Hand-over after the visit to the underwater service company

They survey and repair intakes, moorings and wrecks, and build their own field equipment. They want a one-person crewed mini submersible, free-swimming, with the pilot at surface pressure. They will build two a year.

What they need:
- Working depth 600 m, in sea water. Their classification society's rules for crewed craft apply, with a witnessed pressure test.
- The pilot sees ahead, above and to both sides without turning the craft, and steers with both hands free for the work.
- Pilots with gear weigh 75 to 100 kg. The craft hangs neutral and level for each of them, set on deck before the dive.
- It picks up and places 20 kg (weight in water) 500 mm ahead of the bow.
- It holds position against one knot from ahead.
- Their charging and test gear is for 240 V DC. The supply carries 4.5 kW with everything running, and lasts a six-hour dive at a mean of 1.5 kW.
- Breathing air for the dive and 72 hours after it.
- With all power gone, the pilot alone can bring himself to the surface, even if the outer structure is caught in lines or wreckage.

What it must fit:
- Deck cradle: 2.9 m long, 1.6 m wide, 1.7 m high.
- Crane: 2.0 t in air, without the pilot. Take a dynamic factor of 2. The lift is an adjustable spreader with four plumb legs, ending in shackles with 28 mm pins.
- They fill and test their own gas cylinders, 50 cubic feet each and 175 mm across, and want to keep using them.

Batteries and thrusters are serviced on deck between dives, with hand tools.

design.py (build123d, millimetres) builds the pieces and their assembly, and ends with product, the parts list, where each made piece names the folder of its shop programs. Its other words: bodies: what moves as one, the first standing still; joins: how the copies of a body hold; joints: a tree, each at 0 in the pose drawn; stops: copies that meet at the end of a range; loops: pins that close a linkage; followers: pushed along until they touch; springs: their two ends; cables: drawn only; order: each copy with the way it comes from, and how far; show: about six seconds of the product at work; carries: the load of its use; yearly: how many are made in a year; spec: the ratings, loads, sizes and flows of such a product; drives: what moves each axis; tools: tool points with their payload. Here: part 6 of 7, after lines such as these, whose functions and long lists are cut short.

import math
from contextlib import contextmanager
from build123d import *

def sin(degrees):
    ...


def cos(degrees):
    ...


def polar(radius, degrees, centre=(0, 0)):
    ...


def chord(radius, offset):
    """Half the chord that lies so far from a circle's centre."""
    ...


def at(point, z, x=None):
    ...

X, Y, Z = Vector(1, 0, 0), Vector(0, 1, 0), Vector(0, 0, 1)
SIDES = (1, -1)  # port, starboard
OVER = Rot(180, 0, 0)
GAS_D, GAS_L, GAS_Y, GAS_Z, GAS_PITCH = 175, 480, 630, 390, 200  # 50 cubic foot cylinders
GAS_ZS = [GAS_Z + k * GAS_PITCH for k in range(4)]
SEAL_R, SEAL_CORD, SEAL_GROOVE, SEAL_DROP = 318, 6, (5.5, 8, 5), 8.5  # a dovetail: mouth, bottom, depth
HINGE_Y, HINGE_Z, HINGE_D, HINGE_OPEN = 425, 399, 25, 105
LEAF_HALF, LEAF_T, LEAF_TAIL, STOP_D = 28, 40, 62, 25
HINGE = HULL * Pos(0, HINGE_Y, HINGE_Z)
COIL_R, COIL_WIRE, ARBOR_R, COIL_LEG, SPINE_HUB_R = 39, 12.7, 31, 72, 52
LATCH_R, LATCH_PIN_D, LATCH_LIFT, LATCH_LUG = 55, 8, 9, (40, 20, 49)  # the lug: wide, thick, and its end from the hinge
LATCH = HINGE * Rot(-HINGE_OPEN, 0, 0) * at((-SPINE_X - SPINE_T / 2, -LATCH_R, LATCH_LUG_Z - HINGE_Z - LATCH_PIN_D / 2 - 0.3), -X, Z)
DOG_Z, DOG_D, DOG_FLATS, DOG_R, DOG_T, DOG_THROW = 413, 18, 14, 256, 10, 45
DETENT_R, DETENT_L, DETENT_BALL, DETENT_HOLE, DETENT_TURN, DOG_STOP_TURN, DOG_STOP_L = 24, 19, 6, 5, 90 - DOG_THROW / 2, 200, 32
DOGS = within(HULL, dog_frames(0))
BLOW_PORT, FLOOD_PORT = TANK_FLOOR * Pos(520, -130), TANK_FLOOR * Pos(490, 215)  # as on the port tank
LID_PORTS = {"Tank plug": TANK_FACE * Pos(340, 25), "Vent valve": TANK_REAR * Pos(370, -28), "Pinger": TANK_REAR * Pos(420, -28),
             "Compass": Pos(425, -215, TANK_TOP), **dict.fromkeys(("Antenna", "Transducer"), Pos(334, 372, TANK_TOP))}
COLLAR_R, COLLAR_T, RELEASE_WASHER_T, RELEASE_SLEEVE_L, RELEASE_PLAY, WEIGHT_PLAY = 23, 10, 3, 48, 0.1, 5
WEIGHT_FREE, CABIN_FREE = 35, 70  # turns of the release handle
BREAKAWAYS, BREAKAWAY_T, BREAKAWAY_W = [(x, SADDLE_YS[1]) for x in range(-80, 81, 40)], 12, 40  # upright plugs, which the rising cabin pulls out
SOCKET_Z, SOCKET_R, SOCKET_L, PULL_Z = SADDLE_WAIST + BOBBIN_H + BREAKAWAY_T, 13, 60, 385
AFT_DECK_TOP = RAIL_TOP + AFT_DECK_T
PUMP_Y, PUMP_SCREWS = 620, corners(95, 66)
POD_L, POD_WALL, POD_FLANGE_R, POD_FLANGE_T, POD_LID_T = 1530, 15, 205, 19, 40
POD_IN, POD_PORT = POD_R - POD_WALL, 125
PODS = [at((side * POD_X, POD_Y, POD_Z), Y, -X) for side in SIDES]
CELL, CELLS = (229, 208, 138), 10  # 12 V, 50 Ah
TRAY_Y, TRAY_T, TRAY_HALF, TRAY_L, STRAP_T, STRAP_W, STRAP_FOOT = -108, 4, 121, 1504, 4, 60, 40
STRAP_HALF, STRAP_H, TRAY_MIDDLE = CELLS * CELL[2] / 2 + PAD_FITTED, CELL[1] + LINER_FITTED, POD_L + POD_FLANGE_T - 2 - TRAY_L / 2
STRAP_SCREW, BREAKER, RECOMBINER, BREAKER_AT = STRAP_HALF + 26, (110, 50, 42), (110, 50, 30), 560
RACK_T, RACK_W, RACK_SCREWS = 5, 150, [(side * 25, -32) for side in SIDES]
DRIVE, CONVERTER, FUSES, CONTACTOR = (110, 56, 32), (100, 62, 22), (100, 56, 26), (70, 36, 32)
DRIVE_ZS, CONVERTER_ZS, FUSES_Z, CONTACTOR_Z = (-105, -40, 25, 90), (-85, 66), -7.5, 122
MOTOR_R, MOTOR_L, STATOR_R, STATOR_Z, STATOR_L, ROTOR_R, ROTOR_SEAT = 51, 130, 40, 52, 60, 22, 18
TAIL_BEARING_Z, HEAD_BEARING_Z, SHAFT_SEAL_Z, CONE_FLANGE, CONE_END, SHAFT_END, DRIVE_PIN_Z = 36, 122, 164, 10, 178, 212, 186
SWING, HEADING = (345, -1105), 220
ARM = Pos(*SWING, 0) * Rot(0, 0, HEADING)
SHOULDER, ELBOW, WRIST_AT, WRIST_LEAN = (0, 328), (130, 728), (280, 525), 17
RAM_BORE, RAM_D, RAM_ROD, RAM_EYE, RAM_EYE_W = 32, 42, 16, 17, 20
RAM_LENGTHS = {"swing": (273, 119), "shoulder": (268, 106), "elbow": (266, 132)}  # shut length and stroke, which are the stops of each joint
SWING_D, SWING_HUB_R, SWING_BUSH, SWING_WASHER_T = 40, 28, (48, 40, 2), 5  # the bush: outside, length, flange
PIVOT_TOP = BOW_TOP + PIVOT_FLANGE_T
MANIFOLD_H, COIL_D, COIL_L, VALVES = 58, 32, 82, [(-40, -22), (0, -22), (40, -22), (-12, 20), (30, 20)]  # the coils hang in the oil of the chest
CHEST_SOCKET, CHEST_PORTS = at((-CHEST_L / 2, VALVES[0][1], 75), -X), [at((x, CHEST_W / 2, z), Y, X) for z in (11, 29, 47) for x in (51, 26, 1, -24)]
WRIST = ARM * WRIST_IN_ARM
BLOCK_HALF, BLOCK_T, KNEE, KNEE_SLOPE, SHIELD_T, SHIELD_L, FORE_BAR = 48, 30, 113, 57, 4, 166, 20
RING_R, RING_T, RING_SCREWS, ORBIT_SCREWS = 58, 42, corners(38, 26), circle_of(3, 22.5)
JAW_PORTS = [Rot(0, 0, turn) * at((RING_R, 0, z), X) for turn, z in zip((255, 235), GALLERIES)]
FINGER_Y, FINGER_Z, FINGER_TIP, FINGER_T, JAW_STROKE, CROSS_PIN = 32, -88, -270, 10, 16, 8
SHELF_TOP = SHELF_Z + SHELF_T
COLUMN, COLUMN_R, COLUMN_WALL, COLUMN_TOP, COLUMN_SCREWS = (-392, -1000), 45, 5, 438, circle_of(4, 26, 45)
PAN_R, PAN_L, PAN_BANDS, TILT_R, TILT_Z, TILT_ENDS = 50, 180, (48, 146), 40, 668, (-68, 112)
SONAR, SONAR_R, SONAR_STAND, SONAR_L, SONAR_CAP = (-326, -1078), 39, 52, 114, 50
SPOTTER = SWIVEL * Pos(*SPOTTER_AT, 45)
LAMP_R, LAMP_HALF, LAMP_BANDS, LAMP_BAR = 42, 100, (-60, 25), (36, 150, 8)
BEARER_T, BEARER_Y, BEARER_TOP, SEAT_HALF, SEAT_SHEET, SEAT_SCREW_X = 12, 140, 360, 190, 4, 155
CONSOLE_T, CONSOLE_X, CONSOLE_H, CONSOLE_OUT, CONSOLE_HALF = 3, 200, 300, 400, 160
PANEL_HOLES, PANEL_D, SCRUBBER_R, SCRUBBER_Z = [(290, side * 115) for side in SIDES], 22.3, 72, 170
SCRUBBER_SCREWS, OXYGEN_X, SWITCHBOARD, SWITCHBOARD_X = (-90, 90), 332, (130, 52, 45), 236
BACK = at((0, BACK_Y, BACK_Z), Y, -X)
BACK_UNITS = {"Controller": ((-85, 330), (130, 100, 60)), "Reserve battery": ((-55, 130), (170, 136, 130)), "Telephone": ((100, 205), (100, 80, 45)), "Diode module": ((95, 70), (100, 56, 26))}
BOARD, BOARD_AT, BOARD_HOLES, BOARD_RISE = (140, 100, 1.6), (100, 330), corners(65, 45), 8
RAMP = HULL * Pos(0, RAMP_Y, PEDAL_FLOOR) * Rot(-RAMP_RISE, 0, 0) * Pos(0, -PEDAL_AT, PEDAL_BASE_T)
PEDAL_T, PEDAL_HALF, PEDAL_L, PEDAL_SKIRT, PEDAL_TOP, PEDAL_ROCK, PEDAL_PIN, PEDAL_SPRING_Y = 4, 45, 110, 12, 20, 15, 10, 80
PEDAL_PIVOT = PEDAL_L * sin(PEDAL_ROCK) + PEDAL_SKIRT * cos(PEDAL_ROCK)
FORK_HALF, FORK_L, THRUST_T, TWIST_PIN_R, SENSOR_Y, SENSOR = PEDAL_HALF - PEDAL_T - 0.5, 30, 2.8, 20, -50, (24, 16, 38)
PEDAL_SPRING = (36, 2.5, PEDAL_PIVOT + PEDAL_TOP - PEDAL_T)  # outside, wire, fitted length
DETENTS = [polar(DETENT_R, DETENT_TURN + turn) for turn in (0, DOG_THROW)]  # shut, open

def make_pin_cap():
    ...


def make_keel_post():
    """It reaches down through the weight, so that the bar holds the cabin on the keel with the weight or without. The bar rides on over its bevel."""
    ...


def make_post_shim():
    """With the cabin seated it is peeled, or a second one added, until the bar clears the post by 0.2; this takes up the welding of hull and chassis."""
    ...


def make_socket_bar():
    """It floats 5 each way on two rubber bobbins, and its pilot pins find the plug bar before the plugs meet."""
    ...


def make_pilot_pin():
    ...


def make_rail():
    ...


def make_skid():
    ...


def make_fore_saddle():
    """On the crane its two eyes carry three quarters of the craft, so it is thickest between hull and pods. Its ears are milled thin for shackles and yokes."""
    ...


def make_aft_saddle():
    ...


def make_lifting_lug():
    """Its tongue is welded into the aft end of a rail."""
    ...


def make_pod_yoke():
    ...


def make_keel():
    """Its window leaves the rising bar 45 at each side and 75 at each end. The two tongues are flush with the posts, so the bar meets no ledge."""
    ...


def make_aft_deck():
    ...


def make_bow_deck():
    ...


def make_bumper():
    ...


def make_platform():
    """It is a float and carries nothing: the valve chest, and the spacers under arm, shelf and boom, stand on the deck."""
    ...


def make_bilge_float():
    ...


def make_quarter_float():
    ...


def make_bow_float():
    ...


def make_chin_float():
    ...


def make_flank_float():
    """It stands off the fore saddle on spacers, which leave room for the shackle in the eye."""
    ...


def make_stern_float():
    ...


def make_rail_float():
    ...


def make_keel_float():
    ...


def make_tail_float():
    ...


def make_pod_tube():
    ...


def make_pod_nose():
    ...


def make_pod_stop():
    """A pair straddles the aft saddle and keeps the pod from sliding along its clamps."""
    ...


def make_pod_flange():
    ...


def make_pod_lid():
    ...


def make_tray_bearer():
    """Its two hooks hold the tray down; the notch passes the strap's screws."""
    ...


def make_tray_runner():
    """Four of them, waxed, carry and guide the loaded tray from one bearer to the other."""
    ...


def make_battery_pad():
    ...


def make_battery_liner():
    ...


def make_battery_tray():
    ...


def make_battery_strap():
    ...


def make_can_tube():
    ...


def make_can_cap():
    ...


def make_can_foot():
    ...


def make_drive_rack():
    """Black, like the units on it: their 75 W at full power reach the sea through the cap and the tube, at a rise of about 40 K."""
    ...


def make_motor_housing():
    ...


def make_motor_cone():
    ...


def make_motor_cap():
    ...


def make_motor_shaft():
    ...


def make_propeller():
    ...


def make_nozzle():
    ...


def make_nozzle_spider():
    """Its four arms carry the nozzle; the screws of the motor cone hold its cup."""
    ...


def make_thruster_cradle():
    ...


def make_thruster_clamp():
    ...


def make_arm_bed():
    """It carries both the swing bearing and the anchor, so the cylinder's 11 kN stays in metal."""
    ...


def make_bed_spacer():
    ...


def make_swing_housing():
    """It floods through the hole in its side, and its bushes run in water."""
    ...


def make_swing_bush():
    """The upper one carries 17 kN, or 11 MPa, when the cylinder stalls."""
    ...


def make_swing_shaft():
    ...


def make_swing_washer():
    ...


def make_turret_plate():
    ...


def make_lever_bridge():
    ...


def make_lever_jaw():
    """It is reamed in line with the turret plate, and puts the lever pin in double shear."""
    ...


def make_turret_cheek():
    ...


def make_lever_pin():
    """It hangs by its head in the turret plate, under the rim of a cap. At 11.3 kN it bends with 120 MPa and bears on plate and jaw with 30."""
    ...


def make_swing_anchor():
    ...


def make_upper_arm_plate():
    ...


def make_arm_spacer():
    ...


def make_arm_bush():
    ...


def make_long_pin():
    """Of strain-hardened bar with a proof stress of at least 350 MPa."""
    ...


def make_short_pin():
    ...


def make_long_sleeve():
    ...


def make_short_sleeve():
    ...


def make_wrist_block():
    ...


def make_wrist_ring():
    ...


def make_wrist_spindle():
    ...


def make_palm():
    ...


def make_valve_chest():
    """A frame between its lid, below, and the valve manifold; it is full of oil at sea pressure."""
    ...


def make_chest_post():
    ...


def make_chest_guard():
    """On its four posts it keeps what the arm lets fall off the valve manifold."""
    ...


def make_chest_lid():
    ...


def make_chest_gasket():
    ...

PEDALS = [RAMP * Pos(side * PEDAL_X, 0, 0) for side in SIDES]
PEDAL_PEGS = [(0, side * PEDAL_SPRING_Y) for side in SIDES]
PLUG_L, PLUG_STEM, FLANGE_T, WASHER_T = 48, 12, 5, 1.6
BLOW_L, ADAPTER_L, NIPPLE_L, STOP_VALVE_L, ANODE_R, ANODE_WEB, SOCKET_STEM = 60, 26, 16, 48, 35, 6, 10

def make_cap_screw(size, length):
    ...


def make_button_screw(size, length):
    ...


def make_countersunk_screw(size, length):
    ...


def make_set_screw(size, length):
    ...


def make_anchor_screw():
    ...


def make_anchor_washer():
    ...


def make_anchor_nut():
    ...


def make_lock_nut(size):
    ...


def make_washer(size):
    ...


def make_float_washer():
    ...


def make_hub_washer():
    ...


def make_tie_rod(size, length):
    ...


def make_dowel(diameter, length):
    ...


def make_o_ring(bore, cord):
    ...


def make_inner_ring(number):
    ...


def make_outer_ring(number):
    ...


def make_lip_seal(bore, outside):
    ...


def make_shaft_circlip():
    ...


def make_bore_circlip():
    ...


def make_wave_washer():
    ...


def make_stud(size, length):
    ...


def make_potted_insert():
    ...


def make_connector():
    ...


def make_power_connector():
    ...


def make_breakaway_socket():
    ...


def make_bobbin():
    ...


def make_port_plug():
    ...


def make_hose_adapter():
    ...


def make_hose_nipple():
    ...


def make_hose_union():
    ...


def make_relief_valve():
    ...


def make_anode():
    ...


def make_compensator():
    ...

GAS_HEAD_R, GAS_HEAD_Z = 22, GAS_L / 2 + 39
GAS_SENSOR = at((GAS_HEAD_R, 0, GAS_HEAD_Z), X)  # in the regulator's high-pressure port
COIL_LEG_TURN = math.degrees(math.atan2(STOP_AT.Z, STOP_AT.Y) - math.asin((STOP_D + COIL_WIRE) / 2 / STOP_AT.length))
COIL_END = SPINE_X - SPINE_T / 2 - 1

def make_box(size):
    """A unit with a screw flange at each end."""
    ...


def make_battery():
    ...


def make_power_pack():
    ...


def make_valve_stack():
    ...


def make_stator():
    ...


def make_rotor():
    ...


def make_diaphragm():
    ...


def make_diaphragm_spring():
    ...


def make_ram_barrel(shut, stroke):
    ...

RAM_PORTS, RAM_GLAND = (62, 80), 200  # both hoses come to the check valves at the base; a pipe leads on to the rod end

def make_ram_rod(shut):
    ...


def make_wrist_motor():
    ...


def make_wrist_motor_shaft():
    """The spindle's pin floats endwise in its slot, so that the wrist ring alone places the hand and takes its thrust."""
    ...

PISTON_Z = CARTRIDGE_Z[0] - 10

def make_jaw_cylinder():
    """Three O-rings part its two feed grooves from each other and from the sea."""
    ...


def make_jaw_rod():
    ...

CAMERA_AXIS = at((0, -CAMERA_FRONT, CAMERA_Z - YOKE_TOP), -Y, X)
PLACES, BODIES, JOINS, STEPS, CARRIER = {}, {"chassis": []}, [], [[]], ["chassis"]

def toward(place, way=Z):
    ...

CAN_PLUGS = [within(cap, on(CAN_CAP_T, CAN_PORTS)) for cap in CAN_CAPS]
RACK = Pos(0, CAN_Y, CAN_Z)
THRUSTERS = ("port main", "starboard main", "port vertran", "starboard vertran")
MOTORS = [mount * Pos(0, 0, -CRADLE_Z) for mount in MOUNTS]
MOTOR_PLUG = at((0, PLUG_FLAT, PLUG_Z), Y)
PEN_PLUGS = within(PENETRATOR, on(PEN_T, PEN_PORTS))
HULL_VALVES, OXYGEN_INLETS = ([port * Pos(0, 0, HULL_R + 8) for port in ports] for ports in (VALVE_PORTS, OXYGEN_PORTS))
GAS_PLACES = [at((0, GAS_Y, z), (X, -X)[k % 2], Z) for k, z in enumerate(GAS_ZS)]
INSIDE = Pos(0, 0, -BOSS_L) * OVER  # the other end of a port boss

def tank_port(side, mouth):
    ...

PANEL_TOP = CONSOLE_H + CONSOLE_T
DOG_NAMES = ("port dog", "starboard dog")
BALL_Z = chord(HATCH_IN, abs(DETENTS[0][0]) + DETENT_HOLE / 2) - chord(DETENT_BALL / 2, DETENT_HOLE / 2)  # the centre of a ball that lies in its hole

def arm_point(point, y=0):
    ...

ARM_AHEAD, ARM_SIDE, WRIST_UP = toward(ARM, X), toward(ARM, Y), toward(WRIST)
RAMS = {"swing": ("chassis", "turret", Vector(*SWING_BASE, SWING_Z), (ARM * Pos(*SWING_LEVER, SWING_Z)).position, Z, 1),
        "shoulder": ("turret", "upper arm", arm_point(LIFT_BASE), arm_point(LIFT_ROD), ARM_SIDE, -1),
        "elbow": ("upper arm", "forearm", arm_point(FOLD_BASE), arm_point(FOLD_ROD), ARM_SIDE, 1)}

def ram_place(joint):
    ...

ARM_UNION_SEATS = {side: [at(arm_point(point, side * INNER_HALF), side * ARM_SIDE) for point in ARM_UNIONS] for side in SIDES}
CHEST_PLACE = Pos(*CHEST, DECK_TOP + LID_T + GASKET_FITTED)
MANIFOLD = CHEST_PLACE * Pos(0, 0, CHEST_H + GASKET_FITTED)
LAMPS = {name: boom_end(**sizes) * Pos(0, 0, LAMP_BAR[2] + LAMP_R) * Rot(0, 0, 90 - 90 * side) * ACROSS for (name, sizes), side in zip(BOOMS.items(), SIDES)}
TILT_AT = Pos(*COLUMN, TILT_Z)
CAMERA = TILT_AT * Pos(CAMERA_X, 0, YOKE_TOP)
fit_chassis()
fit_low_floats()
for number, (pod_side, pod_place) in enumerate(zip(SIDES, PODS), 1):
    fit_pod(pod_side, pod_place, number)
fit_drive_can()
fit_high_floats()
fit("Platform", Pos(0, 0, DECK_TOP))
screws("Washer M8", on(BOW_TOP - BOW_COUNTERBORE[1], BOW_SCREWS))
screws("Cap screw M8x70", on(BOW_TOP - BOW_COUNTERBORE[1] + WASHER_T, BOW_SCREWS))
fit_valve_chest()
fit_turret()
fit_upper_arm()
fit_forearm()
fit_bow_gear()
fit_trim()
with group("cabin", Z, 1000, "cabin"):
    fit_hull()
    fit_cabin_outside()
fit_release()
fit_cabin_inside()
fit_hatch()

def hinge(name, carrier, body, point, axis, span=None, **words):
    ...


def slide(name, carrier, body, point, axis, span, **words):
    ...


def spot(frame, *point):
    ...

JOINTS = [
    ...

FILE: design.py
    # The dogs hold the hatch shut; its springs take nine tenths of its weight, and open it leans past centre on its stop, where the latch holds it until its knob is pulled
    hinge("hatch", "cabin", "hatch", HINGE.position, -X, [0, HINGE_OPEN], holds_by=["Latch bolt-1", "Latch lug-1"], after={**dict.fromkeys(DOG_NAMES, DOG_THROW), "hatch latch": LATCH_LIFT}),
    slide("hatch latch", "cabin", "latch bolt", LATCH.position, -X, [0, LATCH_LIFT], holds_by=["Hatch latch-1", "Latch bolt-1"]),
    *[joint for k, (name, dog) in enumerate(zip(DOG_NAMES, DOGS), 1) for joint in (
        hinge(name, "hatch", name, spot(dog, 0, 0, SEAL_R), toward(dog), [0, DOG_THROW], holds_by=[f"Detent ball-{k}", "Hatch ring-1"]),
        slide(f"{name} ball", name, f"{name} ball", spot(dog, *DETENTS[0], BALL_Z), toward(dog), [-2, 0]))],
    hinge("left pedal", "cabin", "left pedal", spot(PEDALS[0], 0, 0, PEDAL_PIVOT), X, [-PEDAL_ROCK, PEDAL_ROCK]),
    hinge("pedal twist", "cabin", "pedal swivel", PEDALS[1].position, toward(RAMP), [-PEDAL_ROCK, PEDAL_ROCK], holds_by="hand"),  # by foot; the pedal's springs centre it
    hinge("right pedal", "pedal swivel", "right pedal", spot(PEDALS[1], 0, 0, PEDAL_PIVOT), X, [-PEDAL_ROCK, PEDAL_ROCK]),
    *[hinge(name, "chassis" if "main" in name else "cabin", name, spot(motor, 0, 0, HEAD_BEARING_Z), toward(motor)) for name, motor in zip(THRUSTERS, MOTORS)],
    hinge("swing", "chassis", "turret", (*SWING, PIVOT_TOP - SWING_BUSH[1] / 2), Z, [-5, 100]),
    hinge("shoulder", "turret", "upper arm", arm_point(SHOULDER), ARM_SIDE, [-20, 70]),
    hinge("elbow", "upper arm", "forearm", arm_point(ELBOW), -ARM_SIDE, [-12, 108]),
    *[joint for name, (link, _, base, end, axis, _) in RAMS.items() for joint in (
        hinge(f"{name} barrel", link, f"{name} barrel", base, axis),
        slide(f"{name} rod", f"{name} barrel", f"{name} rod", end, (end - base).normalized(), [RAM_LENGTHS[name][0] - (end - base).length, sum(RAM_LENGTHS[name]) - (end - base).length]))],
    hinge("wrist", "forearm", "hand", spot(WRIST, 0, 0, -RING_T / 2), WRIST_UP),
    slide("jaw", "hand", "jaw rod", spot(WRIST, 0, 0, PISTON_Z), -WRIST_UP, [0, JAW_STROKE]),
    *[hinge(name, "hand", name, spot(WRIST, 0, side * FINGER_Y, FINGER_Z), toward(WRIST, X) * side) for name, side in zip(("port finger", "starboard finger"), SIDES)],
    hinge("pan", "chassis", "pan head", (*COLUMN, COLUMN_TOP + PAN_L), Z, [-175, 175]),
    hinge("tilt", "pan head", "camera", spot(TILT_AT, TILT_ENDS[1], 0, 0), X, [-90, 90]),
]
LOOPS = [{"between": [f"{name} rod", link], "at": end, "axis": axis} for name, (_, link, _, end, axis, _) in RAMS.items()]
LOOPS += [{"type": "slot", "between": [name, "jaw rod"], "at": spot(WRIST, 0, 0, FINGER_Z + JAW_STROKE / 2), "axis": toward(WRIST, X), "along": toward(WRIST, Vector(0, side * FINGER_Y, -JAW_STROKE / 2).normalized())}
          for name, side in zip(("port finger", "starboard finger"), SIDES)]

# The cylinders work at 100 bar (rated) and relieve at 140 (peak); torques are for the pull of 6 kN on the shortest lever in each range, speeds for the longest lever, extending on the 1.5 l/min of the flow regulators.
DRIVES = [
    *[{"joint": name, "by": [f"Stator-{k}", f"Rotor-{k}"], "rated": 6, "peak": 12, "speed": 7200} for k, name in enumerate(THRUSTERS, 1)],
    *[{"joint": name, "by": [f"{name.title()} ram barrel-1", f"{name.title()} ram rod-1"], "rated": rated, "peak": 1.4 * rated, "speed": 20, "brake": True} for name, rated in zip(RAMS, (230, 300, 150))],
    {"joint": "wrist", "by": ["Wrist motor-1", "Wrist motor shaft-1"], "rated": 40, "peak": 56, "speed": 120, "brake": True},
    {"joint": "jaw", "by": ["Jaw cylinder-1", "Jaw rod-1"], "rated": 3700, "peak": 5200, "speed": 16, "brake": True},
    {"joint": "pan", "by": ["Pan base-1", "Pan head-1"], "rated": 14, "peak": 20, "speed": 20, "brake": True},
    {"joint": "tilt", "by": ["Pan head-1", "Tilt shaft-1"], "rated": 14, "peak": 20, "speed": 20, "brake": True},
]
SPRINGS = [{"copy": f"{name} hatch spring-1", "from": ["cabin", spot(HINGE, side * (COIL_END - COIL_WIRE), *polar(COIL_LEG - 8, COIL_LEG_TURN))], "to": ["hatch", spot(HINGE, side * (LEAF_HALF - 15), -COIL_R, 0)]} for name, side in zip(("Port", "Starboard"), SIDES)]
SPRINGS += [{"copy": f"Pedal spring-{2 * k + n}", "from": ["cabin", spot(place, *peg, 0)], "to": [name, spot(place, *peg, PEDAL_SPRING[2])]}
            for k, (name, place) in enumerate(zip(("left pedal", "right pedal"), PEDALS)) for n, peg in enumerate(PEDAL_PEGS, 1)]
STOPS = [
    {"joint": "cabin lift", "at": 0, "between": ["Hull foot-1", "Keel-1"]},
    {"joint": "weight drop", "at": -WEIGHT_PLAY, "between": ["Drop weight-1", "Keel-1"]},
    *[{"joint": "release", "at": turn, "between": ["Release handle-1", f"Dowel 10x28-{k}"]} for k, turn in enumerate((0, CABIN_FREE), 1)],
    *[{"joint": name, "at": turn, "between": [f"Dog-{k}", f"Dowel 6x{DOG_STOP_L}-{k}"]} for k, name in enumerate(DOG_NAMES, 1) for turn in (0, DOG_THROW)],
    {"joint": "hatch", "at": 0, "between": ["Hatch ring-1", "Seat facing-1"]},
    {"joint": "hatch", "at": HINGE_OPEN, "between": ["Hinge leaf-1", "Hinge stop-1"]},
    *[{"joint": name, "at": side * PEDAL_ROCK, "between": [f"Pedal-{k}", "Pedal base-1"]} for k, name in enumerate(("left pedal", "right pedal"), 1) for side in SIDES],
    *[{"joint": "pedal twist", "at": side * PEDAL_ROCK, "between": ["Pedal fork-2", "Dowel 6x12-1"]} for side in SIDES],
]


def lead(d, start, *route, finish="black rubber"):
    """From one terminal over free points to another. A terminal is (body, place), its z pointing out; a body's name among the points holds for those after it."""
    *route, end = route
    body, points = start[0], [(start[0], start[1].position)]
    for point in route:
        body = point if isinstance(point, str) else body
        points += [] if isinstance(point, str) else [(body, Vector(point))]
    points.append((end[0], end[1].position))
    ways = [((b[1] - a[1]).normalized() + (c[1] - b[1]).normalized()).normalized() for a, b, c in zip(points, points[1:], points[2:])]
    return {"d": d, "finish": finish, "through": [[name, point, way] for (name, point), way in zip(points, [toward(start[1]), *ways, -toward(end[1])])]}


def plug(body, place, length=PLUG_L):
    return (body, place * Pos(0, 0, length))


def terminal(body, point, way, frame=Pos()):
    return (body, frame * at(point, way))


def ram_port(joint, k):
    return terminal(f"{joint} barrel", (RAM_D / 2 + 12, 0, RAM_PORTS[k]), X, ram_place(joint))


def behind_seat(name, across=0, up=0):
    """A socket in the aft face of a unit on the seat back."""
    (u, v), size = BACK_UNITS[name]
    return terminal("cabin", (u - across, v + up, size[2]), Z, BACK)


def on_board(u, v):
    return terminal("cabin", (BOARD_AT[0] + u, BOARD_AT[1] + v, BOARD_RISE + BOARD[2]), Z, BACK)


def under_panel(side, y):
    return terminal("cabin", (side * PANEL_HOLES[0][0], y, BEARER_TOP + PANEL_TOP - 16), -Z)


def gas_outlet(k):
    return terminal("cabin", ((-1) ** k * GAS_HEAD_Z, GAS_Y - GAS_HEAD_R, GAS_ZS[k]), -Y)


def on_fitting(seat, radius, rise, turn):
    """The side of a fitting on the cabin."""
    return ("cabin", seat * Pos(0, 0, rise) * Rot(0, 0, turn) * at((radius, 0, 0), X))


def on_tank(side, piece, radius, rise, turn):
    return on_fitting(tank_port(side, LID_PORTS[piece]), radius, rise, turn)


def socket(k):
    return terminal("chassis", (BREAKAWAYS[k][0], BREAKAWAYS[k][1] - SOCKET_R, SOCKET_Z + 20), -Y)


def breakaway(k):
    return terminal("cabin", (*BREAKAWAYS[k], PULL_Z + PLUG_STEM), Z)


def on_breakers(column, row):
    return terminal("cabin", (SWITCHBOARD_X + 12 * (column - 1.5), SWITCHBOARD[0] / 2, BEARER_TOP + PANEL_TOP + 22 + 14 * row), Y)


def union(side, k, turn):
    """A port of a coupling on the upper arm; turn is its way in the arm's plane."""
    way = toward(ARM, Vector(cos(turn), 0, sin(turn)))
    return ("upper arm", at(spot(ARM_UNION_SEATS[side][k], 0, 0, 20) + way * 8, way))


def by_arm(*points):
    """(reach, height, side) in the arm's frame."""
    return [arm_point((x, z), y) for x, z, y in points]


def by_wrist(*points):
    return [spot(WRIST, x, y, z) for x, z, y in points]


def in_can(side, k):
    """The inner end of a connector, counted from aft."""
    return ("chassis", CAN_PLUGS[SIDES.index(side)][::side][k] * Pos(0, 0, -PLUG_STEM) * OVER)


def on_rack(point, way):
    return terminal("chassis", point, way, RACK)


def through_hull(k):
    return ("cabin", PEN_PLUGS[k] * Pos(0, 0, -PLUG_STEM) * OVER)


# Supply. 240 V, 49 A at the peak, 50 A fuses: two pods of ten 12 V 50 Ah batteries in series, each behind its contactor, by 60 A connectors and the 14 mm cables to the fuse block in the drive can.
# The block's house bar feeds the converters and the lamps; its drive bar, behind the drive contactor, feeds the thrusters and the power pack.
# The 240 V rail floats and is watched by an insulation monitor; it never enters the cabin. The can gives its heat to the sea through the rack and the cap.
# 24 V, 15 A fuse, and 12 V, 5 A fuse, for the spotter: the two converters in the can, by one cable, which also holds the CAN bus and the contactor coils' cores, to the penetrator and the diode module.
# 24 V reserve, 20 Ah: to the diode module, which holds it off while the converter is up, starts the craft on it and falls back on it without a break; the display then warns. The module feeds the main switch, and that the breaker panel.
# The panel has a breaker each for the two pod contactors, the controller with its display, the interface board, the telephone, and the port and the starboard scrubber fan.
# With all else switched off, the reserve's 480 Wh run one fan after the other for 72 h and the telephone for 6 h, with a third to spare. The cabin monitor has its own cells.
# Four thrusters (3.2 A, 10 A peak): a fused way and a motor drive each; phases and Hall sensors share a 12 mm cable. Power pack (4 A) and two lamps (1 A): a switched, fused way each.
# Ten valve coils (0.25 A each, pulsed, two at a time) and the drive contactor's coil: the interface board, by the penetrator. Blow and vent valves (0.35 A): the panel's own switch. Antenna and transducer: the telephone.
# Oil: power pack, pressure hose, valve stack, two hoses to each of the five functions, return hose. Air: cylinder, regulator, hose, blow valve, tank; the valve's orifice passes no more than the tank's flood hole lets out.
# Oxygen comes in at the cylinder's pressure, so that the panel's gauge shows what is left: cylinder, 300 bar hose, check valve, hull stop valve, panel.
# The two hull valves in line equalise the cabin on deck. Afloat they are under water, and the pilot lets off pressure by the third, through the cabin vent, which lets no water in.
# Pan and tilt, camera, sonar and spotter: the controller, by the bow harness. Pedal sensors, joystick, compass, depth sensor, air sensors and display: the controller's inputs. The depth gauge needs no power.
# The stop button feeds the board's relay, which cuts the valve coils and drops the drive contactor; cabin, ballast and lamps stay live, and releasing it restores the drives.
# Each cable holds all the cores of its load. The five between chassis and cabin part at the breakaway plugs, with 300 N of the cabin's lift; no line of the cabin passes under a piece of the chassis.
CAN_LEADS = {side: [plug("chassis", place) for place in plugs[::side]] for side, plugs in zip(SIDES, CAN_PLUGS)}  # from aft forward
CHEST_LEADS = [plug("chassis", MANIFOLD * port, ADAPTER_L) for port in CHEST_PORTS]
POD_PLUGS, RED = [pod * Pos(0, POD_PORT, POD_L + POD_FLANGE_T + POD_LID_T) for pod in PODS], "red plastic"
CABLES = [lead(5, ("chassis", CHEST_PLACE * CHEST_SOCKET * Pos(0, 0, -PLUG_STEM) * OVER), terminal("chassis", (VALVES[0][0] - COIL_D / 2, VALVES[0][1], CHEST_SOCKET.position.Z), -X, CHEST_PLACE))]
CABLES += [lead(4, on_rack((FUSES_Z + side * FUSES[1] / 2, 0, -13), side * X), on_rack((x - side * CONVERTER[1] / 2, 0, -13), -side * X), finish=RED) for side, x in zip(SIDES, CONVERTER_ZS[::-1])]
for pod, pod_plug in zip(PODS, POD_PLUGS):
    tray = pod * Pos(0, TRAY_Y + TRAY_T, TRAY_MIDDLE)
    posts = [[("chassis", tray * at((end * (-1) ** n * 88, CELL[1] - 5, (n - (CELLS - 1) / 2) * CELL[2]), Y)) for end in SIDES] for n in range(CELLS)]
    breaker = tray * Pos(0, STRAP_H + STRAP_T + 17, BREAKER_AT)
    CABLES += [lead(6, a[1], *[spot(a[1][1], 0, 0, 27) + Y * run for run in (27, CELL[2] - 27)], b[0], finish=RED) for a, b in zip(posts, posts[1:])]
    CABLES += [lead(6, posts[0][0], spot(breaker, 84, -2, -1155), spot(breaker, 50, 0, -1060), spot(breaker, 8, 0, -200), terminal("chassis", (0, 0, -BREAKER[0] / 2), -Z, breaker)),
               lead(6, posts[-1][1], spot(breaker, 62, 2, 44), terminal("chassis", (BREAKER[1] / 2, 4, 30), X, breaker), finish=RED),
               lead(10, terminal("chassis", (0, 3, BREAKER[0] / 2), Z, breaker), ("chassis", pod_plug * Pos(0, 0, -PLUG_STEM) * OVER), finish=RED)]
for motor, body in zip(MOTORS, ("chassis", "chassis", "cabin", "cabin")):
    CABLES += [lead(2, (body, motor * Pos(x, 0, 0) * MOTOR_PLUG * Pos(0, 0, -PLUG_STEM) * OVER), terminal(body, (x, 26, STATOR_Z), -Z, motor), finish=RED) for x in (-2.4, 0, 2.4)]
CABLES += [
    lead(14, CAN_LEADS[1][0], (309, 966, 316), (330, 1092, 336), (447, 1168, 340), plug("chassis", POD_PLUGS[0])),  # pod
    lead(12, CAN_LEADS[1][1], (320, 895, 385), (470, 850, 430), (610, 720, 405), (672, 560, 415), (680, 455, 510), plug("chassis", MOTORS[0] * MOTOR_PLUG)),  # main thruster
    lead(8, CAN_LEADS[1][3], (310, 795, 380), (420, 720, 415), (474, 620, 415), (474, 500, 450), (474, 250, 420), (474, -100, 420), (474, -300, 448), (478, -480, 425), (481, -680, 431), (452, -822, 442), (351, -874, 509), (345, -880, 640), (464, -812, 735), (530, -734, 780), terminal("chassis", (0, 0, -LAMP_HALF - 14), -Z, LAMPS["port"])),  # lamp
    lead(14, CAN_LEADS[-1][0], (-310, 967, 316), (-332, 1091, 335), (-448, 1168, 339), plug("chassis", POD_PLUGS[1])),  # pod
    lead(12, CAN_LEADS[-1][1], (-320, 895, 385), (-470, 850, 430), (-610, 720, 405), (-672, 560, 415), (-680, 455, 510), plug("chassis", MOTORS[1] * MOTOR_PLUG)),  # main thruster
    lead(8, CAN_LEADS[-1][3], (-310, 795, 380), (-420, 720, 415), (-474, 620, 415), (-474, 500, 450), (-474, 250, 420), (-474, -100, 420), (-474, -300, 448), (-478, -480, 425), (-478, -680, 420), (-470, -850, 440), (-505, -852, 554), (-565, -759, 616), terminal("chassis", (0, 0, -LAMP_HALF - 14), -Z, LAMPS["starboard"])),  # lamp
    lead(12, CAN_LEADS[-1][4], (-293, 755, 311), (-283, 664, 301), (-259, 625, 254), terminal("chassis", (-200, PUMP_Y, AFT_DECK_TOP + 60), -X)),  # power pack
    lead(10, CAN_LEADS[1][4], (296, 738, 304), (250, 620, 280), (215, 500, 268), (165, 410, 280), (70, 410, 291), socket(3)),  # cabin supply
    lead(10, breakaway(3), (45, 505, 480), (60, 525, 700), (58, 521, 908), (44, 520, 1042), plug("cabin", PEN_PLUGS[0])),  # cabin supply
    lead(10, plug("cabin", PEN_PLUGS[1]), (19, 520, 1034), (47, 532, 944), (5, 520, 700), (0, 508, 500), breakaway(2)),  # valves
    lead(10, socket(2), (-20, 410, 278), (-147, 340, 215), (-208, 251, 196), (-207, -300, 194), (-214, -621, 214), (-226, -809, 258), (-214, -948, 272), (-196, -1040, 330), (-248, -1135, 336), (-272, -1190, 278), plug("chassis", CHEST_PLACE * CHEST_SOCKET)),  # valves
    lead(10, plug("cabin", PEN_PLUGS[2]), (-43, 520, 1042), (-55, 521, 910), (-50, 524, 700), (-42, 508, 500), breakaway(1)),  # bow harness
    lead(10, socket(1), (-60, 420, 272), (-162, 360, 205), (-223, 250, 184), (-223, -300, 184), (-233, -620, 199), (-244, -780, 250), (-300, -838, 310), (-360, -850, 400), (-385, -885, 490), terminal("chassis", (COLUMN[0], COLUMN[1] + PAN_R, COLUMN_TOP + 90), Y)),  # bow harness
    lead(10, terminal("chassis", (170, PUMP_Y, AFT_DECK_TOP + 75), X), (225, 590, 225), (222, 500, 197), (222, 250, 197), (222, -300, 197), (232, -620, 212), (243, -810, 262), (150, -965, 256), (20, -1015, 254), (-72, -1045, 266), CHEST_LEADS[2]),  # pressure
    lead(10, terminal("chassis", (170, PUMP_Y, AFT_DECK_TOP + 45), X), (220, 588, 197), (208, 500, 182), (208, 250, 183), (208, -300, 183), (218, -620, 198), (229, -810, 248), (135, -950, 252), (0, -998, 254), (-96, -1036, 264), CHEST_LEADS[3]),  # return
    lead(8, CHEST_LEADS[0], (-12, -1070, 273), (58, -1093, 263), ram_port("swing", 0)),  # swing
    lead(8, CHEST_LEADS[1], (-27, -1058, 274), (72, -1078, 263), ram_port("swing", 1)),  # swing
    lead(8, CHEST_LEADS[4], (-9, -1066, 290), (110, -1042, 272), (250, -1000, 275), "turret", *by_arm((-110, 330, -70), (-148, 385, -30)), ram_port("shoulder", 0)),  # shoulder
    lead(8, CHEST_LEADS[5], (-32, -1055, 290), (110, -1032, 272), (250, -990, 278), "turret", *by_arm((-116, 340, -76), (-154, 402, -32)), ram_port("shoulder", 1)),  # shoulder
    lead(8, CHEST_LEADS[7], (-79, -1036, 290), (110, -1012, 275), (255, -975, 292), "turret", *by_arm((-105, 365, -72), (-122, 450, -10)), "upper arm", *by_arm((-104, 500, 44), (-86, 545, 54)), union(1, 1, 245)),  # wrist
    lead(8, CHEST_LEADS[11], (-79, -1036, 309), (110, -1014, 286), (255, -977, 303), "turret", *by_arm((-100, 380, -70), (-122, 464, -12)), "upper arm", *by_arm((-110, 520, 42), (-98, 580, 54)), union(1, 0, 240)),  # wrist
    lead(8, CHEST_LEADS[9], (-32, -1055, 308), (110, -1034, 284), (245, -1010, 300), "turret", *by_arm((-40, 400, -66)), "upper arm", *by_arm((-62, 500, -60)), union(-1, 1, 270)),  # jaw
    lead(8, CHEST_LEADS[10], (-55, -1045, 308), (110, -1024, 285), (245, -1000, 301), "turret", *by_arm((-52, 400, -66)), "upper arm", *by_arm((-82, 500, -60), (-92, 580, -56)), union(-1, 0, 245)),  # jaw
    lead(8, CHEST_LEADS[8], (-9, -1066, 308), (110, -1046, 284), (235, -1035, 300), "turret", *by_arm((10, 352, -66)), "upper arm", *by_arm((85, 392, -56), (128, 428, -26)), ram_port("elbow", 0)),  # elbow
    lead(8, CHEST_LEADS[6], (-55, -1045, 290), (110, -1022, 273), (235, -1024, 290), "turret", *by_arm((2, 362, -68)), "upper arm", *by_arm((85, 406, -60), (138, 446, -28)), ram_port("elbow", 1)),  # elbow
    *[lead(8, union(1, k, 20), *by_arm((10, 684 - 20 * k, 58), (108, 758 - 12 * k, 64)), "forearm", *by_wrist((-38 - 12 * k, 222 - 4 * k, 68), (4 - 16 * k, 150, 78), (9 - 18 * k, 108, 76), (9 - 18 * k, 87, 56)),
           terminal("forearm", (9 - 18 * k, chord(30, 9), BLOCK_T + 53), Y, WRIST)) for k in range(2)],  # wrist, in a loop over the elbow
    *[lead(6, union(-1, k, 20), *by_arm((10, 684 - 20 * k, -58), (104, 768 - 10 * k, -62)), "forearm", *by_wrist((-30 - 10 * k, 226 - 2 * k, -62), (-14 - 16 * k, 90, -66), (-26 - 32 * k, 10 - 12 * k, 14 * k - 100)),
           plug("forearm", WRIST * JAW_PORTS[k], NIPPLE_L)) for k in range(2)],  # jaw, in a loop over the elbow
    lead(8, terminal("pan head", (TILT_ENDS[0], 0, 0), -X, TILT_AT), "camera", *[spot(TILT_AT, *point) for point in ((-92, 14, 14), (-72, 85, 75), (-16, 135, 150))], terminal("camera", (0, 0, -205), -Z, CAMERA * CAMERA_AXIS)),  # camera
    lead(6, terminal("chassis", (COLUMN[0] + PAN_R, COLUMN[1], COLUMN_TOP + 22), X), (-296, -974, 437), (-297, -984, 394), terminal("chassis", (SONAR[0], SONAR[1] + SONAR_R, SHELF_TOP + SONAR_STAND + 28), Y)),  # sonar
    lead(6, terminal("chassis", (COLUMN[0] - PAN_R, COLUMN[1], COLUMN_TOP + 22), -X), (-485, -996, 456), (-514, -978, 425), terminal("chassis", (0, 0, -110), -Z, SPOTTER)),  # spotter
    lead(6, plug("cabin", PEN_PLUGS[3]), (-22, 462, 1112), (50, 450, 1120), (150, 420, 1077), (250, 385, 1070), on_tank(1, "Transducer", 26, 18, 160)),  # transducer
    lead(6, plug("cabin", PEN_PLUGS[3]), (-68, 434, 1103), (-150, 420, 1076), (-265, 375, 1070), on_tank(-1, "Antenna", 9, 18, 20)),  # antenna
    lead(5, plug("cabin", PEN_PLUGS[5]), (-40, 490, 1075), (-150, 427, 1072), (-280, 400, 1070), (-375, 365, 1066), (-425, 250, 1053), (-445, 0, 1027), (-432, -140, 1012), on_tank(-1, "Compass", 25, 8, 90)),  # compass
    lead(4, through_hull(5), (20, 290, 940), (50, 280, 790), behind_seat("Controller", -25, 35)),  # compass and air sensors
    lead(4, through_hull(6), (40, 305, 910), (80, 280, 790), behind_seat("Controller", 0, 35)),  # depth sensor
    lead(8, through_hull(2), (-15, 325, 890), (25, 285, 790), behind_seat("Controller", -50, 35)),  # video
    lead(8, through_hull(1), (-20, 345, 880), (-50, 260, 770), on_board(-45, 36)),  # valve coils
    lead(4, through_hull(0), (0, 320, 900), (-120, 250, 780), on_board(49, 34)),  # drive contactor's coil
    lead(6, through_hull(3), (-70, 305, 920), (-100, 300, 700), (-120, 250, 615), behind_seat("Telephone", -25, 15)),  # telephone
    lead(8, through_hull(0), (20, 345, 880), (-40, 350, 640), (-90, 290, 480), behind_seat("Diode module")),  # main supply
    lead(5, behind_seat("Reserve battery", -60, -30), (-30, 320, 475), (-65, 270, 458), behind_seat("Diode module", 28)),  # reserve
    lead(7, behind_seat("Diode module", -28), (-115, 290, 470), (0, 360, 540), (200, 300, 590), (280, 200, 600), (290, 130, 605), under_panel(1, PANEL_HOLES[0][1])),  # main switch
    lead(7, terminal("cabin", (PANEL_HOLES[0][0], PANEL_HOLES[0][1] + 11, BEARER_TOP + PANEL_TOP - 11), Y), (292, 185, 650), (280, 212, 680), (260, 180, 700), (254, 120, 688), on_breakers(3, 0)),  # breaker panel
    lead(5, on_breakers(0, 0), (215, 200, 685), (170, 262, 682), behind_seat("Controller", 45, -35)),  # controller supply
    lead(5, on_breakers(1, 0), (228, 210, 680), (120, 310, 660), (-20, 260, 670), on_board(-56, -36)),  # board supply
    lead(4, on_breakers(2, 0), (240, 220, 672), (120, 325, 630), (-55, 270, 605), behind_seat("Telephone", 25, 15)),  # telephone supply
    lead(4, on_breakers(0, 1), (218, 200, 710), (120, 300, 860), (60, 335, 935), through_hull(0)),  # pod contactors' coils
    lead(6, on_breakers(1, 1), (228, 190, 712), (130, 255, 800), (60, 290, 940), through_hull(4)),  # ballast valves
    lead(4, on_breakers(2, 1), (242, 220, 700), (120, 340, 680), (-150, 330, 620), (-275, 230, 545), terminal("cabin", (-(CONSOLE_X + CONSOLE_T + SCRUBBER_R + 10), 145, BEARER_TOP + SCRUBBER_Z), Y)),  # starboard fan
    lead(4, on_breakers(3, 1), (256, 170, 715), (270, 240, 660), (283, 215, 555), terminal("cabin", (CONSOLE_X + CONSOLE_T + SCRUBBER_R + 10, 135, BEARER_TOP + SCRUBBER_Z), Y)),  # port fan
    lead(5, behind_seat("Controller", -50, -5), (5, 255, 705), (-48, 225, 695), on_board(-45, -22)),  # bus
    lead(5, on_board(53, -34), (-175, 235, 670), (-250, 225, 630), (-284, 148, 614), under_panel(-1, PANEL_HOLES[0][1])),  # stop button
    lead(5, behind_seat("Controller", -25, -5), (20, 290, 720), (-170, 280, 700), (-300, 200, 640), (-330, 140, 625), (-325, -40, 622), (-300, -96, 619), under_panel(-1, PANEL_HOLES[1][1])),  # joystick
    lead(5, behind_seat("Controller", 45, -5), (170, 280, 710), (290, 235, 655), (330, 160, 626), (325, -40, 622), (300, -96, 619), under_panel(1, PANEL_HOLES[1][1])),  # display
    lead(4, behind_seat("Controller", 20, -35), (140, 275, 640), (205, 265, 520), (195, 235, 390), (177, 190, 322), (175, 140, 314), (175, -140, 318), (185, -215, 330), (130, -280, 364), (35, -360, 350), (20, -440, 352), (16, -571, 310), (10, -700, 345), (22, -745, 358), (50, -746, 364), terminal("cabin", (-SENSOR[0] / 2, SENSOR_Y, 19), -X, PEDALS[0])),  # left pedal
    lead(4, behind_seat("Controller", -25, -35), (20, 275, 645), (-130, 270, 530), (-150, 240, 380), (-172, 195, 325), (-175, 140, 315), (-175, -140, 315), (-185, -215, 330), (-130, -280, 364), (-35, -360, 350), (-20, -440, 352), (-16, -570, 312), (-33, -734, 376), terminal("cabin", (SENSOR[0] / 2, SENSOR_Y, 19), X, PEDALS[1])),  # right pedal
    lead(6, terminal("chassis", (DRIVE_ZS[0], 0, RACK_T + DRIVE[2]), Z, RACK), (-79, 861, 356), (120, 895, 344), in_can(1, 1)),  # drive
    lead(6, terminal("chassis", (DRIVE_ZS[3], 0, RACK_T + DRIVE[2]), Z, RACK), (49, 852, 361), (-123, 892, 341), in_can(-1, 1)),  # drive
    lead(6, terminal("chassis", (DRIVE_ZS[1], 0, RACK_T + DRIVE[2]), Z, RACK), (-13, 849, 362), (120, 854, 356), in_can(1, 2)),  # drive
    lead(6, terminal("chassis", (DRIVE_ZS[2], 0, RACK_T + DRIVE[2]), Z, RACK), (-2, 855, 361), (-120, 855, 355), in_can(-1, 2)),  # drive
    lead(7, in_can(1, 0), (135, 923, 307), (95, 941, 293), (52, 940, 269), (21, 926, 267), on_rack((FUSES_Z + 20, FUSES[0] / 2, -18), Y)),  # pod feed
    lead(7, in_can(-1, 0), (-135, 923, 307), (-96, 941, 292), (-66, 941, 270), (-36, 927, 267), on_rack((FUSES_Z - 20, FUSES[0] / 2, -18), Y)),  # pod feed
    lead(4, on_rack((FUSES_Z - 22, -38, -FUSES[2]), -Z), (-40, 798, 235), (-71, 770, 266), (-87, 770, 301), on_rack((DRIVE_ZS[0], -DRIVE[0] / 2, RACK_T + 24), -Y)),  # drive feed
    lead(4, on_rack((FUSES_Z - 8, -38, -FUSES[2]), -Z), (-22, 794, 235), (-32, 767, 263), (-40, 770, 301), on_rack((DRIVE_ZS[1], -DRIVE[0] / 2, RACK_T + 24), -Y)),  # drive feed
    lead(4, on_rack((FUSES_Z + 8, -38, -FUSES[2]), -Z), (8, 795, 235), (21, 767, 263), (25, 770, 301), on_rack((DRIVE_ZS[2], -DRIVE[0] / 2, RACK_T + 24), -Y)),  # drive feed
    lead(4, on_rack((FUSES_Z + 22, -38, -FUSES[2]), -Z), (26, 799, 235), (64, 770, 266), (72, 770, 301), on_rack((DRIVE_ZS[3], -DRIVE[0] / 2, RACK_T + 24), -Y)),  # drive feed
    lead(4, on_rack((FUSES_Z + 22, -20, -FUSES[2]), -Z), (43, 813, 233), (110, 777, 260), (125, 771, 303), (132, 805, 338), in_can(1, 3)),  # lamp feed
    lead(4, on_rack((FUSES_Z - 22, -20, -FUSES[2]), -Z), (-57, 813, 233), (-110, 777, 260), (-125, 771, 303), (-132, 804, 339), in_can(-1, 3)),  # lamp feed
    lead(5, on_rack((FUSES_Z - 22, 0, -FUSES[2]), -Z), (-65, 835, 226), (-125, 786, 241), (-130, 770, 279), (-148, 786, 306), in_can(-1, 4)),  # pump feed
    lead(5, on_rack((CONVERTER_ZS[0], -30, -CONVERTER[2]), -Z), (-50, 820, 223), (61, 805, 229), (116, 780, 246), (130, 770, 285), (149, 786, 307), in_can(1, 4)),  # 24 V
    lead(3, on_rack((FUSES_Z + 22, 0, -FUSES[2]), -Z), (33, 834, 238), (99, 802, 232), (144, 769, 264), (143, 777, 300), in_can(1, 4)),  # CAN bus and pod contactors' coils
    lead(5, on_rack((CONVERTER_ZS[1] + 22, -CONVERTER[0] / 2, -14), -Y), (94, 781, 277), (104, 772, 291), (130, 785, 313), in_can(1, 4)),  # 12 V
    lead(6, on_rack((FUSES_Z + 18, 30, -FUSES[2]), -Z), (35, 883, 228), (95, 878, 222), on_rack((CONTACTOR_Z, 22, -CONTACTOR[2]), -Z), finish=RED),  # house bar to drive contactor

    lead(6, on_rack((FUSES_Z + 18, 15, -FUSES[2]), -Z), (35, 868, 225), (95, 861, 220), on_rack((CONTACTOR_Z, 4, -CONTACTOR[2]), -Z), finish=RED),  # drive contactor to drive bar
    lead(3, on_rack((CONTACTOR_Z + 10, -CONTACTOR[0] / 2, -22), -Y), (133, 785, 262), (138, 768, 288), (148, 782, 307), in_can(1, 4)),  # its coil
]


def on_side(side, *points):
    return [(side * x, y, z) for x, y, z in points]


for k, side in enumerate(SIDES):
    blow, vent, inlet, outer = tank_port(side, BLOW_PORT), tank_port(side, LID_PORTS["Vent valve"]), OXYGEN_INLETS[k], 2 + 2 * side
    solenoids = [(66, 443, 1091), (150, 424, 1065)] if side > 0 else [(6, 477, 1100), (-58, 449, 1098), (-150, 420, 1065)]
    CABLES += [
        lead(12, CAN_LEADS[side][2], *on_side(side, (322, 840, 399), (345, 720, 380), (262, 610, 330), (215, 500, 305), (175, 430, 302), (105, 425, 296)), socket(outer)),  # vertran
        lead(12, breakaway(outer), *on_side(side, (92, 503, 465), (150, 510, 500), (215, 480, 520), (310, 405, 560), (415, 300, 620), (472, 205, 684), (504, 90, 690), (508, -60, 685), (470, -220, 660), (412, -330, 612), (398, -410, 606), (394, -490, 625), (388, -580, 675), (400, -612, 725)),
             plug("cabin", MOTORS[2 + k] * MOTOR_PLUG)),  # vertran
        lead(6, plug("cabin", PEN_PLUGS[4]), *solenoids, *on_side(side, (250, 425, 1010), (330, 430, 900), (440, 410, 815), (515, 280, 790)), on_fitting(blow, 17, 32, -90)),  # blow solenoid
        lead(4, on_fitting(blow, 17, 18, -90), *on_side(side, (520, 280, 803), (455, 415, 822), (345, 435, 905), (310, 415, 1000)), on_fitting(vent, 17, 30, 90 + 90 * side)),  # vent solenoid
        lead(8, gas_outlet(k), *on_side(side, (282, 540, GAS_ZS[k] + 8), (292, 465, 490 + 120 * k), (365, 400, 600 + 60 * k), (470, 280, 690), (505, 165, 704)), plug("cabin", blow, BLOW_L)),  # ballast air
        lead(4, plug("cabin", GAS_PLACES[k] * GAS_SENSOR, 40), *on_side(side, (272, 610, GAS_ZS[k] + 110), (235, 525, 760), (205, 490, 1020), (150, 427, 1072), (55, 475, 1100)), plug("cabin", PEN_PLUGS[5])),  # air sensor
        lead(6, gas_outlet(2 + k), *on_side(side, (280, 540, GAS_ZS[2 + k] - 5), (290, 455, 770 + 80 * k), (340, 385, 755), (415, 290, 775)), on_fitting(inlet, 11, 24, 90 - 90 * side)),  # oxygen
        lead(6, on_fitting(inlet * INSIDE, 11, 19, 90 - 90 * side), *on_side(side, (379, 234, 780), (356, 236, 748), (362, 185, 710), (375, 115, 695)), terminal("cabin", (side * (OXYGEN_X + 45), 65, BEARER_TOP + PANEL_TOP + 30), Y)),  # oxygen
    ]

SHOW = [
    {"move": {"swing": 50, "elbow": 45, "pan": 45, "tilt": 20, "left pedal": 12, "right pedal": 12, **dict.fromkeys(THRUSTERS, 720)}, "seconds": 1.4},
    {"move": {"shoulder": 55, "elbow": 85, "wrist": 90, "jaw": JAW_STROKE, "tilt": 38, "pedal twist": 10, **dict.fromkeys(THRUSTERS, 1440)}, "seconds": 1.4},
    {"move": {"jaw": 2, "left pedal": 0, "right pedal": 0, "pedal twist": 0}, "seconds": 0.6},
    {"move": {"shoulder": 10, "elbow": 50, "wrist": 180, "swing": 20, "pan": 55, "tilt": 25, **dict.fromkeys(THRUSTERS, 2160)}, "seconds": 1.2},
    {"move": {"shoulder": 0, "elbow": 0, "swing": 0, "pan": 0, "tilt": 0, "port dog": DOG_THROW, "starboard dog": DOG_THROW, "hatch latch": LATCH_LIFT}, "seconds": 1},
    {"move": {"hatch": HINGE_OPEN}, "seconds": 1.2},
    {"move": {"hatch latch": 0}, "seconds": 0.2},
]


def copies(piece, shape):
    return [place * shape for place in PLACES[piece]]


if __name__ == "__main__":
    assembly = Compound(children=[
        *copies("Keel", make_keel()),  # Keel
        *copies("Dowel 16x50", make_dowel(16, 50)),  # Dowel 16x50
        *copies("Rail", make_rail()),  # Rail
        *copies("Fore saddle", make_fore_saddle()),  # Fore saddle
        *copies("Aft saddle", make_aft_saddle()),  # Aft saddle
        *copies("Aft deck", make_aft_deck()),  # Aft deck
        *copies("Bow deck", make_bow_deck()),  # Bow deck
        *copies("Bumper", make_bumper()),  # Bumper
        *copies("Rail float", make_rail_float()),  # Rail float
        *copies("Lifting lug", make_lifting_lug()),  # Lifting lug
        *copies("Skid", make_skid()),  # Skid
        *copies("Countersunk screw M6x20", make_countersunk_screw(6, 20)),  # Countersunk screw M6x20
        *copies("Post shim", make_post_shim()),  # Post shim
        *copies("Keel post", make_keel_post()),  # Keel post
        *copies("Cap screw M8x70", make_cap_screw(8, 70)),  # Cap screw M8x70
        *copies("Bobbin", make_bobbin()),  # Bobbin
        *copies("Socket bar", make_socket_bar()),  # Socket bar
        *copies("Breakaway socket", make_breakaway_socket()),  # Breakaway socket
        *copies("Pilot pin", make_pilot_pin()),  # Pilot pin
        *copies("Cap screw M8x25", make_cap_screw(8, 25)),  # Cap screw M8x25
        *copies("Cap screw M8x20", make_cap_screw(8, 20)),  # Cap screw M8x20
        *copies("Bow float", make_bow_float()),  # Bow float
        *copies("Chin float", make_chin_float()),  # Chin float
        *copies("Bilge float", make_bilge_float()),  # Bilge float
        *copies("Quarter float", make_quarter_float()),  # Quarter float
        *copies("Tie rod M8x2020", make_tie_rod(8, 2020)),  # Tie rod M8x2020
        *copies("Float washer", make_float_washer()),  # Float washer
        *copies("Lock nut M8", make_lock_nut(8)),  # Lock nut M8
        *copies("Keel float", make_keel_float()),  # Keel float
        *copies("Cap screw M8x130", make_cap_screw(8, 130)),  # Cap screw M8x130
        *copies("Tail float", make_tail_float()),  # Tail float
        *copies("Pod tube", make_pod_tube()),  # Pod tube
        *copies("Tray bearer", make_tray_bearer()),  # Tray bearer
        *copies("Tray runner", make_tray_runner()),  # Tray runner
        *copies("Pod nose", make_pod_nose()),  # Pod nose
        *copies("Pod stop", make_pod_stop()),  # Pod stop
        *copies("Pod flange", make_pod_flange()),  # Pod flange
        *copies("Battery tray", make_battery_tray()),  # Battery tray
        *copies("Battery liner", make_battery_liner()),  # Battery liner
        *copies("Battery", make_battery()),  # Battery
        *copies("Battery strap", make_battery_strap()),  # Battery strap
        *copies("Stud M5x18", make_stud(5, 18)),  # Stud M5x18
        *copies("Battery pad", make_battery_pad()),  # Battery pad
        *copies("Button screw M6x16", make_button_screw(6, 16)),  # Button screw M6x16
        *copies("Lock nut M6", make_lock_nut(6)),  # Lock nut M6
        *copies("Pod breaker", make_box(BREAKER)),  # Pod breaker
        *copies("Lock nut M5", make_lock_nut(5)),  # Lock nut M5
        *copies("Recombiner", make_box(RECOMBINER)),  # Recombiner
        *copies("Cap screw M6x16", make_cap_screw(6, 16)),  # Cap screw M6x16
        *copies("Pod lid", make_pod_lid()),  # Pod lid
        *copies("Power connector", make_power_connector()),  # Power connector
        *copies("Purge plug", make_port_plug()),  # Purge plug
        *copies("Relief valve", make_relief_valve()),  # Relief valve
        *copies("O-ring 352x4", make_o_ring(352, 4)),  # O-ring 352x4
        *copies("Cap screw M8x55", make_cap_screw(8, 55)),  # Cap screw M8x55
        *copies("Pod yoke", make_pod_yoke()),  # Pod yoke
        *copies("Cap screw M10x90", make_cap_screw(10, 90)),  # Cap screw M10x90
        *copies("Can cap", make_can_cap()),  # Can cap
        *copies("O-ring 194x3.5", make_o_ring(194, 3.5)),  # O-ring 194x3.5
        *copies("Drive rack", make_drive_rack()),  # Drive rack
        *copies("Fuse block", make_box(FUSES)),  # Fuse block
        *copies("Drive contactor", make_box(CONTACTOR)),  # Drive contactor
        *copies("Motor drive", make_box(DRIVE)),  # Motor drive
        *copies("Converter 24 V", make_box(CONVERTER)),  # Converter 24 V
        *copies("Converter 12 V", make_box(CONVERTER)),  # Converter 12 V
        *copies("Can tube", make_can_tube()),  # Can tube
        *copies("Cap screw M5x30", make_cap_screw(5, 30)),  # Cap screw M5x30
        *copies("Connector", make_connector()),  # Connector
        *copies("Can foot", make_can_foot()),  # Can foot
        *copies("Cap screw M8x16", make_cap_screw(8, 16)),  # Cap screw M8x16
        *copies("Power pack", make_power_pack()),  # Power pack
        *copies("Anode", make_anode()),  # Anode
        *copies("Thruster cradle", make_thruster_cradle()),  # Thruster cradle
        *copies("Motor housing", make_motor_housing()),  # Motor housing
        *copies("Stator", make_stator()),  # Stator
        *copies("Wave washer", make_wave_washer()),  # Wave washer
        *copies("Motor shaft", make_motor_shaft()),  # Motor shaft
        *copies("Bearing 6002 inner", make_inner_ring(6002)),  # Bearing 6002 inner
        *copies("Bearing 6002 outer", make_outer_ring(6002)),  # Bearing 6002 outer
        *copies("Shaft circlip", make_shaft_circlip()),  # Shaft circlip
        *copies("Motor cone", make_motor_cone()),  # Motor cone
        *copies("Shaft seal", make_lip_seal(15, 26)),  # Shaft seal
        *copies("O-ring 75.5x2.5", make_o_ring(75.5, 2.5)),  # O-ring 75.5x2.5
        *copies("Bore circlip", make_bore_circlip()),  # Bore circlip
        *copies("Rotor", make_rotor()),  # Rotor
        *copies("Bearing 6001 inner", make_inner_ring(6001)),  # Bearing 6001 inner
        *copies("Bearing 6001 outer", make_outer_ring(6001)),  # Bearing 6001 outer
        *copies("Dowel 4x30", make_dowel(4, 30)),  # Dowel 4x30
        *copies("Nozzle spider", make_nozzle_spider()),  # Nozzle spider
        *copies("Nozzle", make_nozzle()),  # Nozzle
        *copies("Countersunk screw M4x25", make_countersunk_screw(4, 25)),  # Countersunk screw M4x25
        *copies("Propeller", make_propeller()),  # Propeller
        *copies("Hub washer", make_hub_washer()),  # Hub washer
        *copies("Cap screw M6x12", make_cap_screw(6, 12)),  # Cap screw M6x12
        *copies("Diaphragm", make_diaphragm()),  # Diaphragm
        *copies("Diaphragm spring", make_diaphragm_spring()),  # Diaphragm spring
        *copies("Motor cap", make_motor_cap()),  # Motor cap
        *copies("Cap screw M5x25", make_cap_screw(5, 25)),  # Cap screw M5x25
        *copies("Set screw M8x10", make_set_screw(8, 10)),  # Set screw M8x10
        *copies("Thruster clamp", make_thruster_clamp()),  # Thruster clamp
        *copies("Cap screw M8x35", make_cap_screw(8, 35)),  # Cap screw M8x35
        *copies("Stern float", make_stern_float()),  # Stern float
        *copies("Potted insert", make_potted_insert()),  # Potted insert
        *copies("Cap screw M8x40", make_cap_screw(8, 40)),  # Cap screw M8x40
        *copies("Flank float", make_flank_float()),  # Flank float
        *copies("Bed spacer", make_bed_spacer()),  # Bed spacer
        *copies("Countersunk screw M8x80", make_countersunk_screw(8, 80)),  # Countersunk screw M8x80
        *copies("Platform", make_platform()),  # Platform
        *copies("Washer M8", make_washer(8)),  # Washer M8
        *copies("Valve chest", make_valve_chest()),  # Valve chest
        *copies("Chest gasket", make_chest_gasket()),  # Chest gasket
        *copies("Valve stack", make_valve_stack()),  # Valve stack
        *copies("Cap screw M6x70", make_cap_screw(6, 70)),  # Cap screw M6x70
        *copies("Chest post", make_chest_post()),  # Chest post
        *copies("Chest guard", make_chest_guard()),  # Chest guard
        *copies("Cap screw M6x110", make_cap_screw(6, 110)),  # Cap screw M6x110
        *copies("Chest lid", make_chest_lid()),  # Chest lid
        *copies("Compensator", make_compensator()),  # Compensator
        *copies("Hose adapter", make_hose_adapter()),  # Hose adapter
        *copies("Countersunk screw M6x35", make_countersunk_screw(6, 35)),  # Countersunk screw M6x35
        *copies("Arm bed", make_arm_bed()),  # Arm bed
        *copies("Dowel 12x32", make_dowel(12, 32)),  # Dowel 12x32
        *copies("Swing housing", make_swing_housing()),  # Swing housing
        *copies("Swing bush", make_swing_bush()),  # Swing bush
        *copies("Swing shaft", make_swing_shaft()),  # Swing shaft
        *copies("Swing washer", make_swing_washer()),  # Swing washer
        *copies("Button screw M8x90", make_button_screw(8, 90)),  # Button screw M8x90
        *copies("Turret plate", make_turret_plate()),  # Turret plate
        *copies("Turret cheek", make_turret_cheek()),  # Turret cheek
        *copies("Lever bridge", make_lever_bridge()),  # Lever bridge
        *copies("Lever jaw", make_lever_jaw()),  # Lever jaw
        *copies("Swing ram barrel", make_ram_barrel(*RAM_LENGTHS["swing"])),  # Swing ram barrel
        *copies("Swing ram rod", make_ram_rod(RAM_LENGTHS["swing"][0])),  # Swing ram rod
        *copies("Lever pin", make_lever_pin()),  # Lever pin
        *copies("Pin cap", make_pin_cap()),  # Pin cap
        *copies("Button screw M8x16", make_button_screw(8, 16)),  # Button screw M8x16
        *copies("Swing anchor", make_swing_anchor()),  # Swing anchor
        *copies("Anchor screw", make_anchor_screw()),  # Anchor screw
        *copies("Anchor washer", make_anchor_washer()),  # Anchor washer
        *copies("Anchor nut", make_anchor_nut()),  # Anchor nut
        *copies("Countersunk screw M8x30", make_countersunk_screw(8, 30)),  # Countersunk screw M8x30
        *copies("Upper arm plate", make_upper_arm_plate()),  # Upper arm plate
        *copies("Arm bush", make_arm_bush()),  # Arm bush
        *copies("Arm spacer", make_arm_spacer()),  # Arm spacer
        *copies("Button screw M8x25", make_button_screw(8, 25)),  # Button screw M8x25
        *copies("Hose union", make_hose_union()),  # Hose union
        *copies("Shoulder ram barrel", make_ram_barrel(*RAM_LENGTHS["shoulder"])),  # Shoulder ram barrel
        *copies("Shoulder ram rod", make_ram_rod(RAM_LENGTHS["shoulder"][0])),  # Shoulder ram rod
        *copies("Short sleeve", make_short_sleeve()),  # Short sleeve
        *copies("Short pin", make_short_pin()),  # Short pin
        *copies("Elbow ram barrel", make_ram_barrel(*RAM_LENGTHS["elbow"])),  # Elbow ram barrel
        *copies("Elbow ram rod", make_ram_rod(RAM_LENGTHS["elbow"][0])),  # Elbow ram rod
        *copies("Long pin", make_long_pin()),  # Long pin
        *copies("Long sleeve", make_long_sleeve()),  # Long sleeve
        *copies("Wrist block", make_wrist_block()),  # Wrist block
        *copies("Wrist motor", make_wrist_motor()),  # Wrist motor
        *copies("Wrist motor shaft", make_wrist_motor_shaft()),  # Wrist motor shaft
        *copies("Cap screw M6x30", make_cap_screw(6, 30)),  # Cap screw M6x30
        *copies("Wrist spindle", make_wrist_spindle()),  # Wrist spindle
        *copies("O-ring 52.5x2", make_o_ring(52.5, 2)),  # O-ring 52.5x2
        *copies("Dowel 6x60", make_dowel(6, 60)),  # Dowel 6x60
        *copies("Wrist ring", make_wrist_ring()),  # Wrist ring
        *copies("Cap screw M6x40", make_cap_screw(6, 40)),  # Cap screw M6x40
        *copies("Hose nipple", make_hose_nipple()),  # Hose nipple
        *copies("Jaw cylinder", make_jaw_cylinder()),  # Jaw cylinder
        *copies("Jaw rod", make_jaw_rod()),  # Jaw rod
        *copies("O-ring 29.5x1.5", make_o_ring(29.5, 1.5)),  # O-ring 29.5x1.5
        *copies("Palm", make_palm()),  # Palm
        *copies("Button screw M5x25", make_button_screw(5, 25)),  # Button screw M5x25
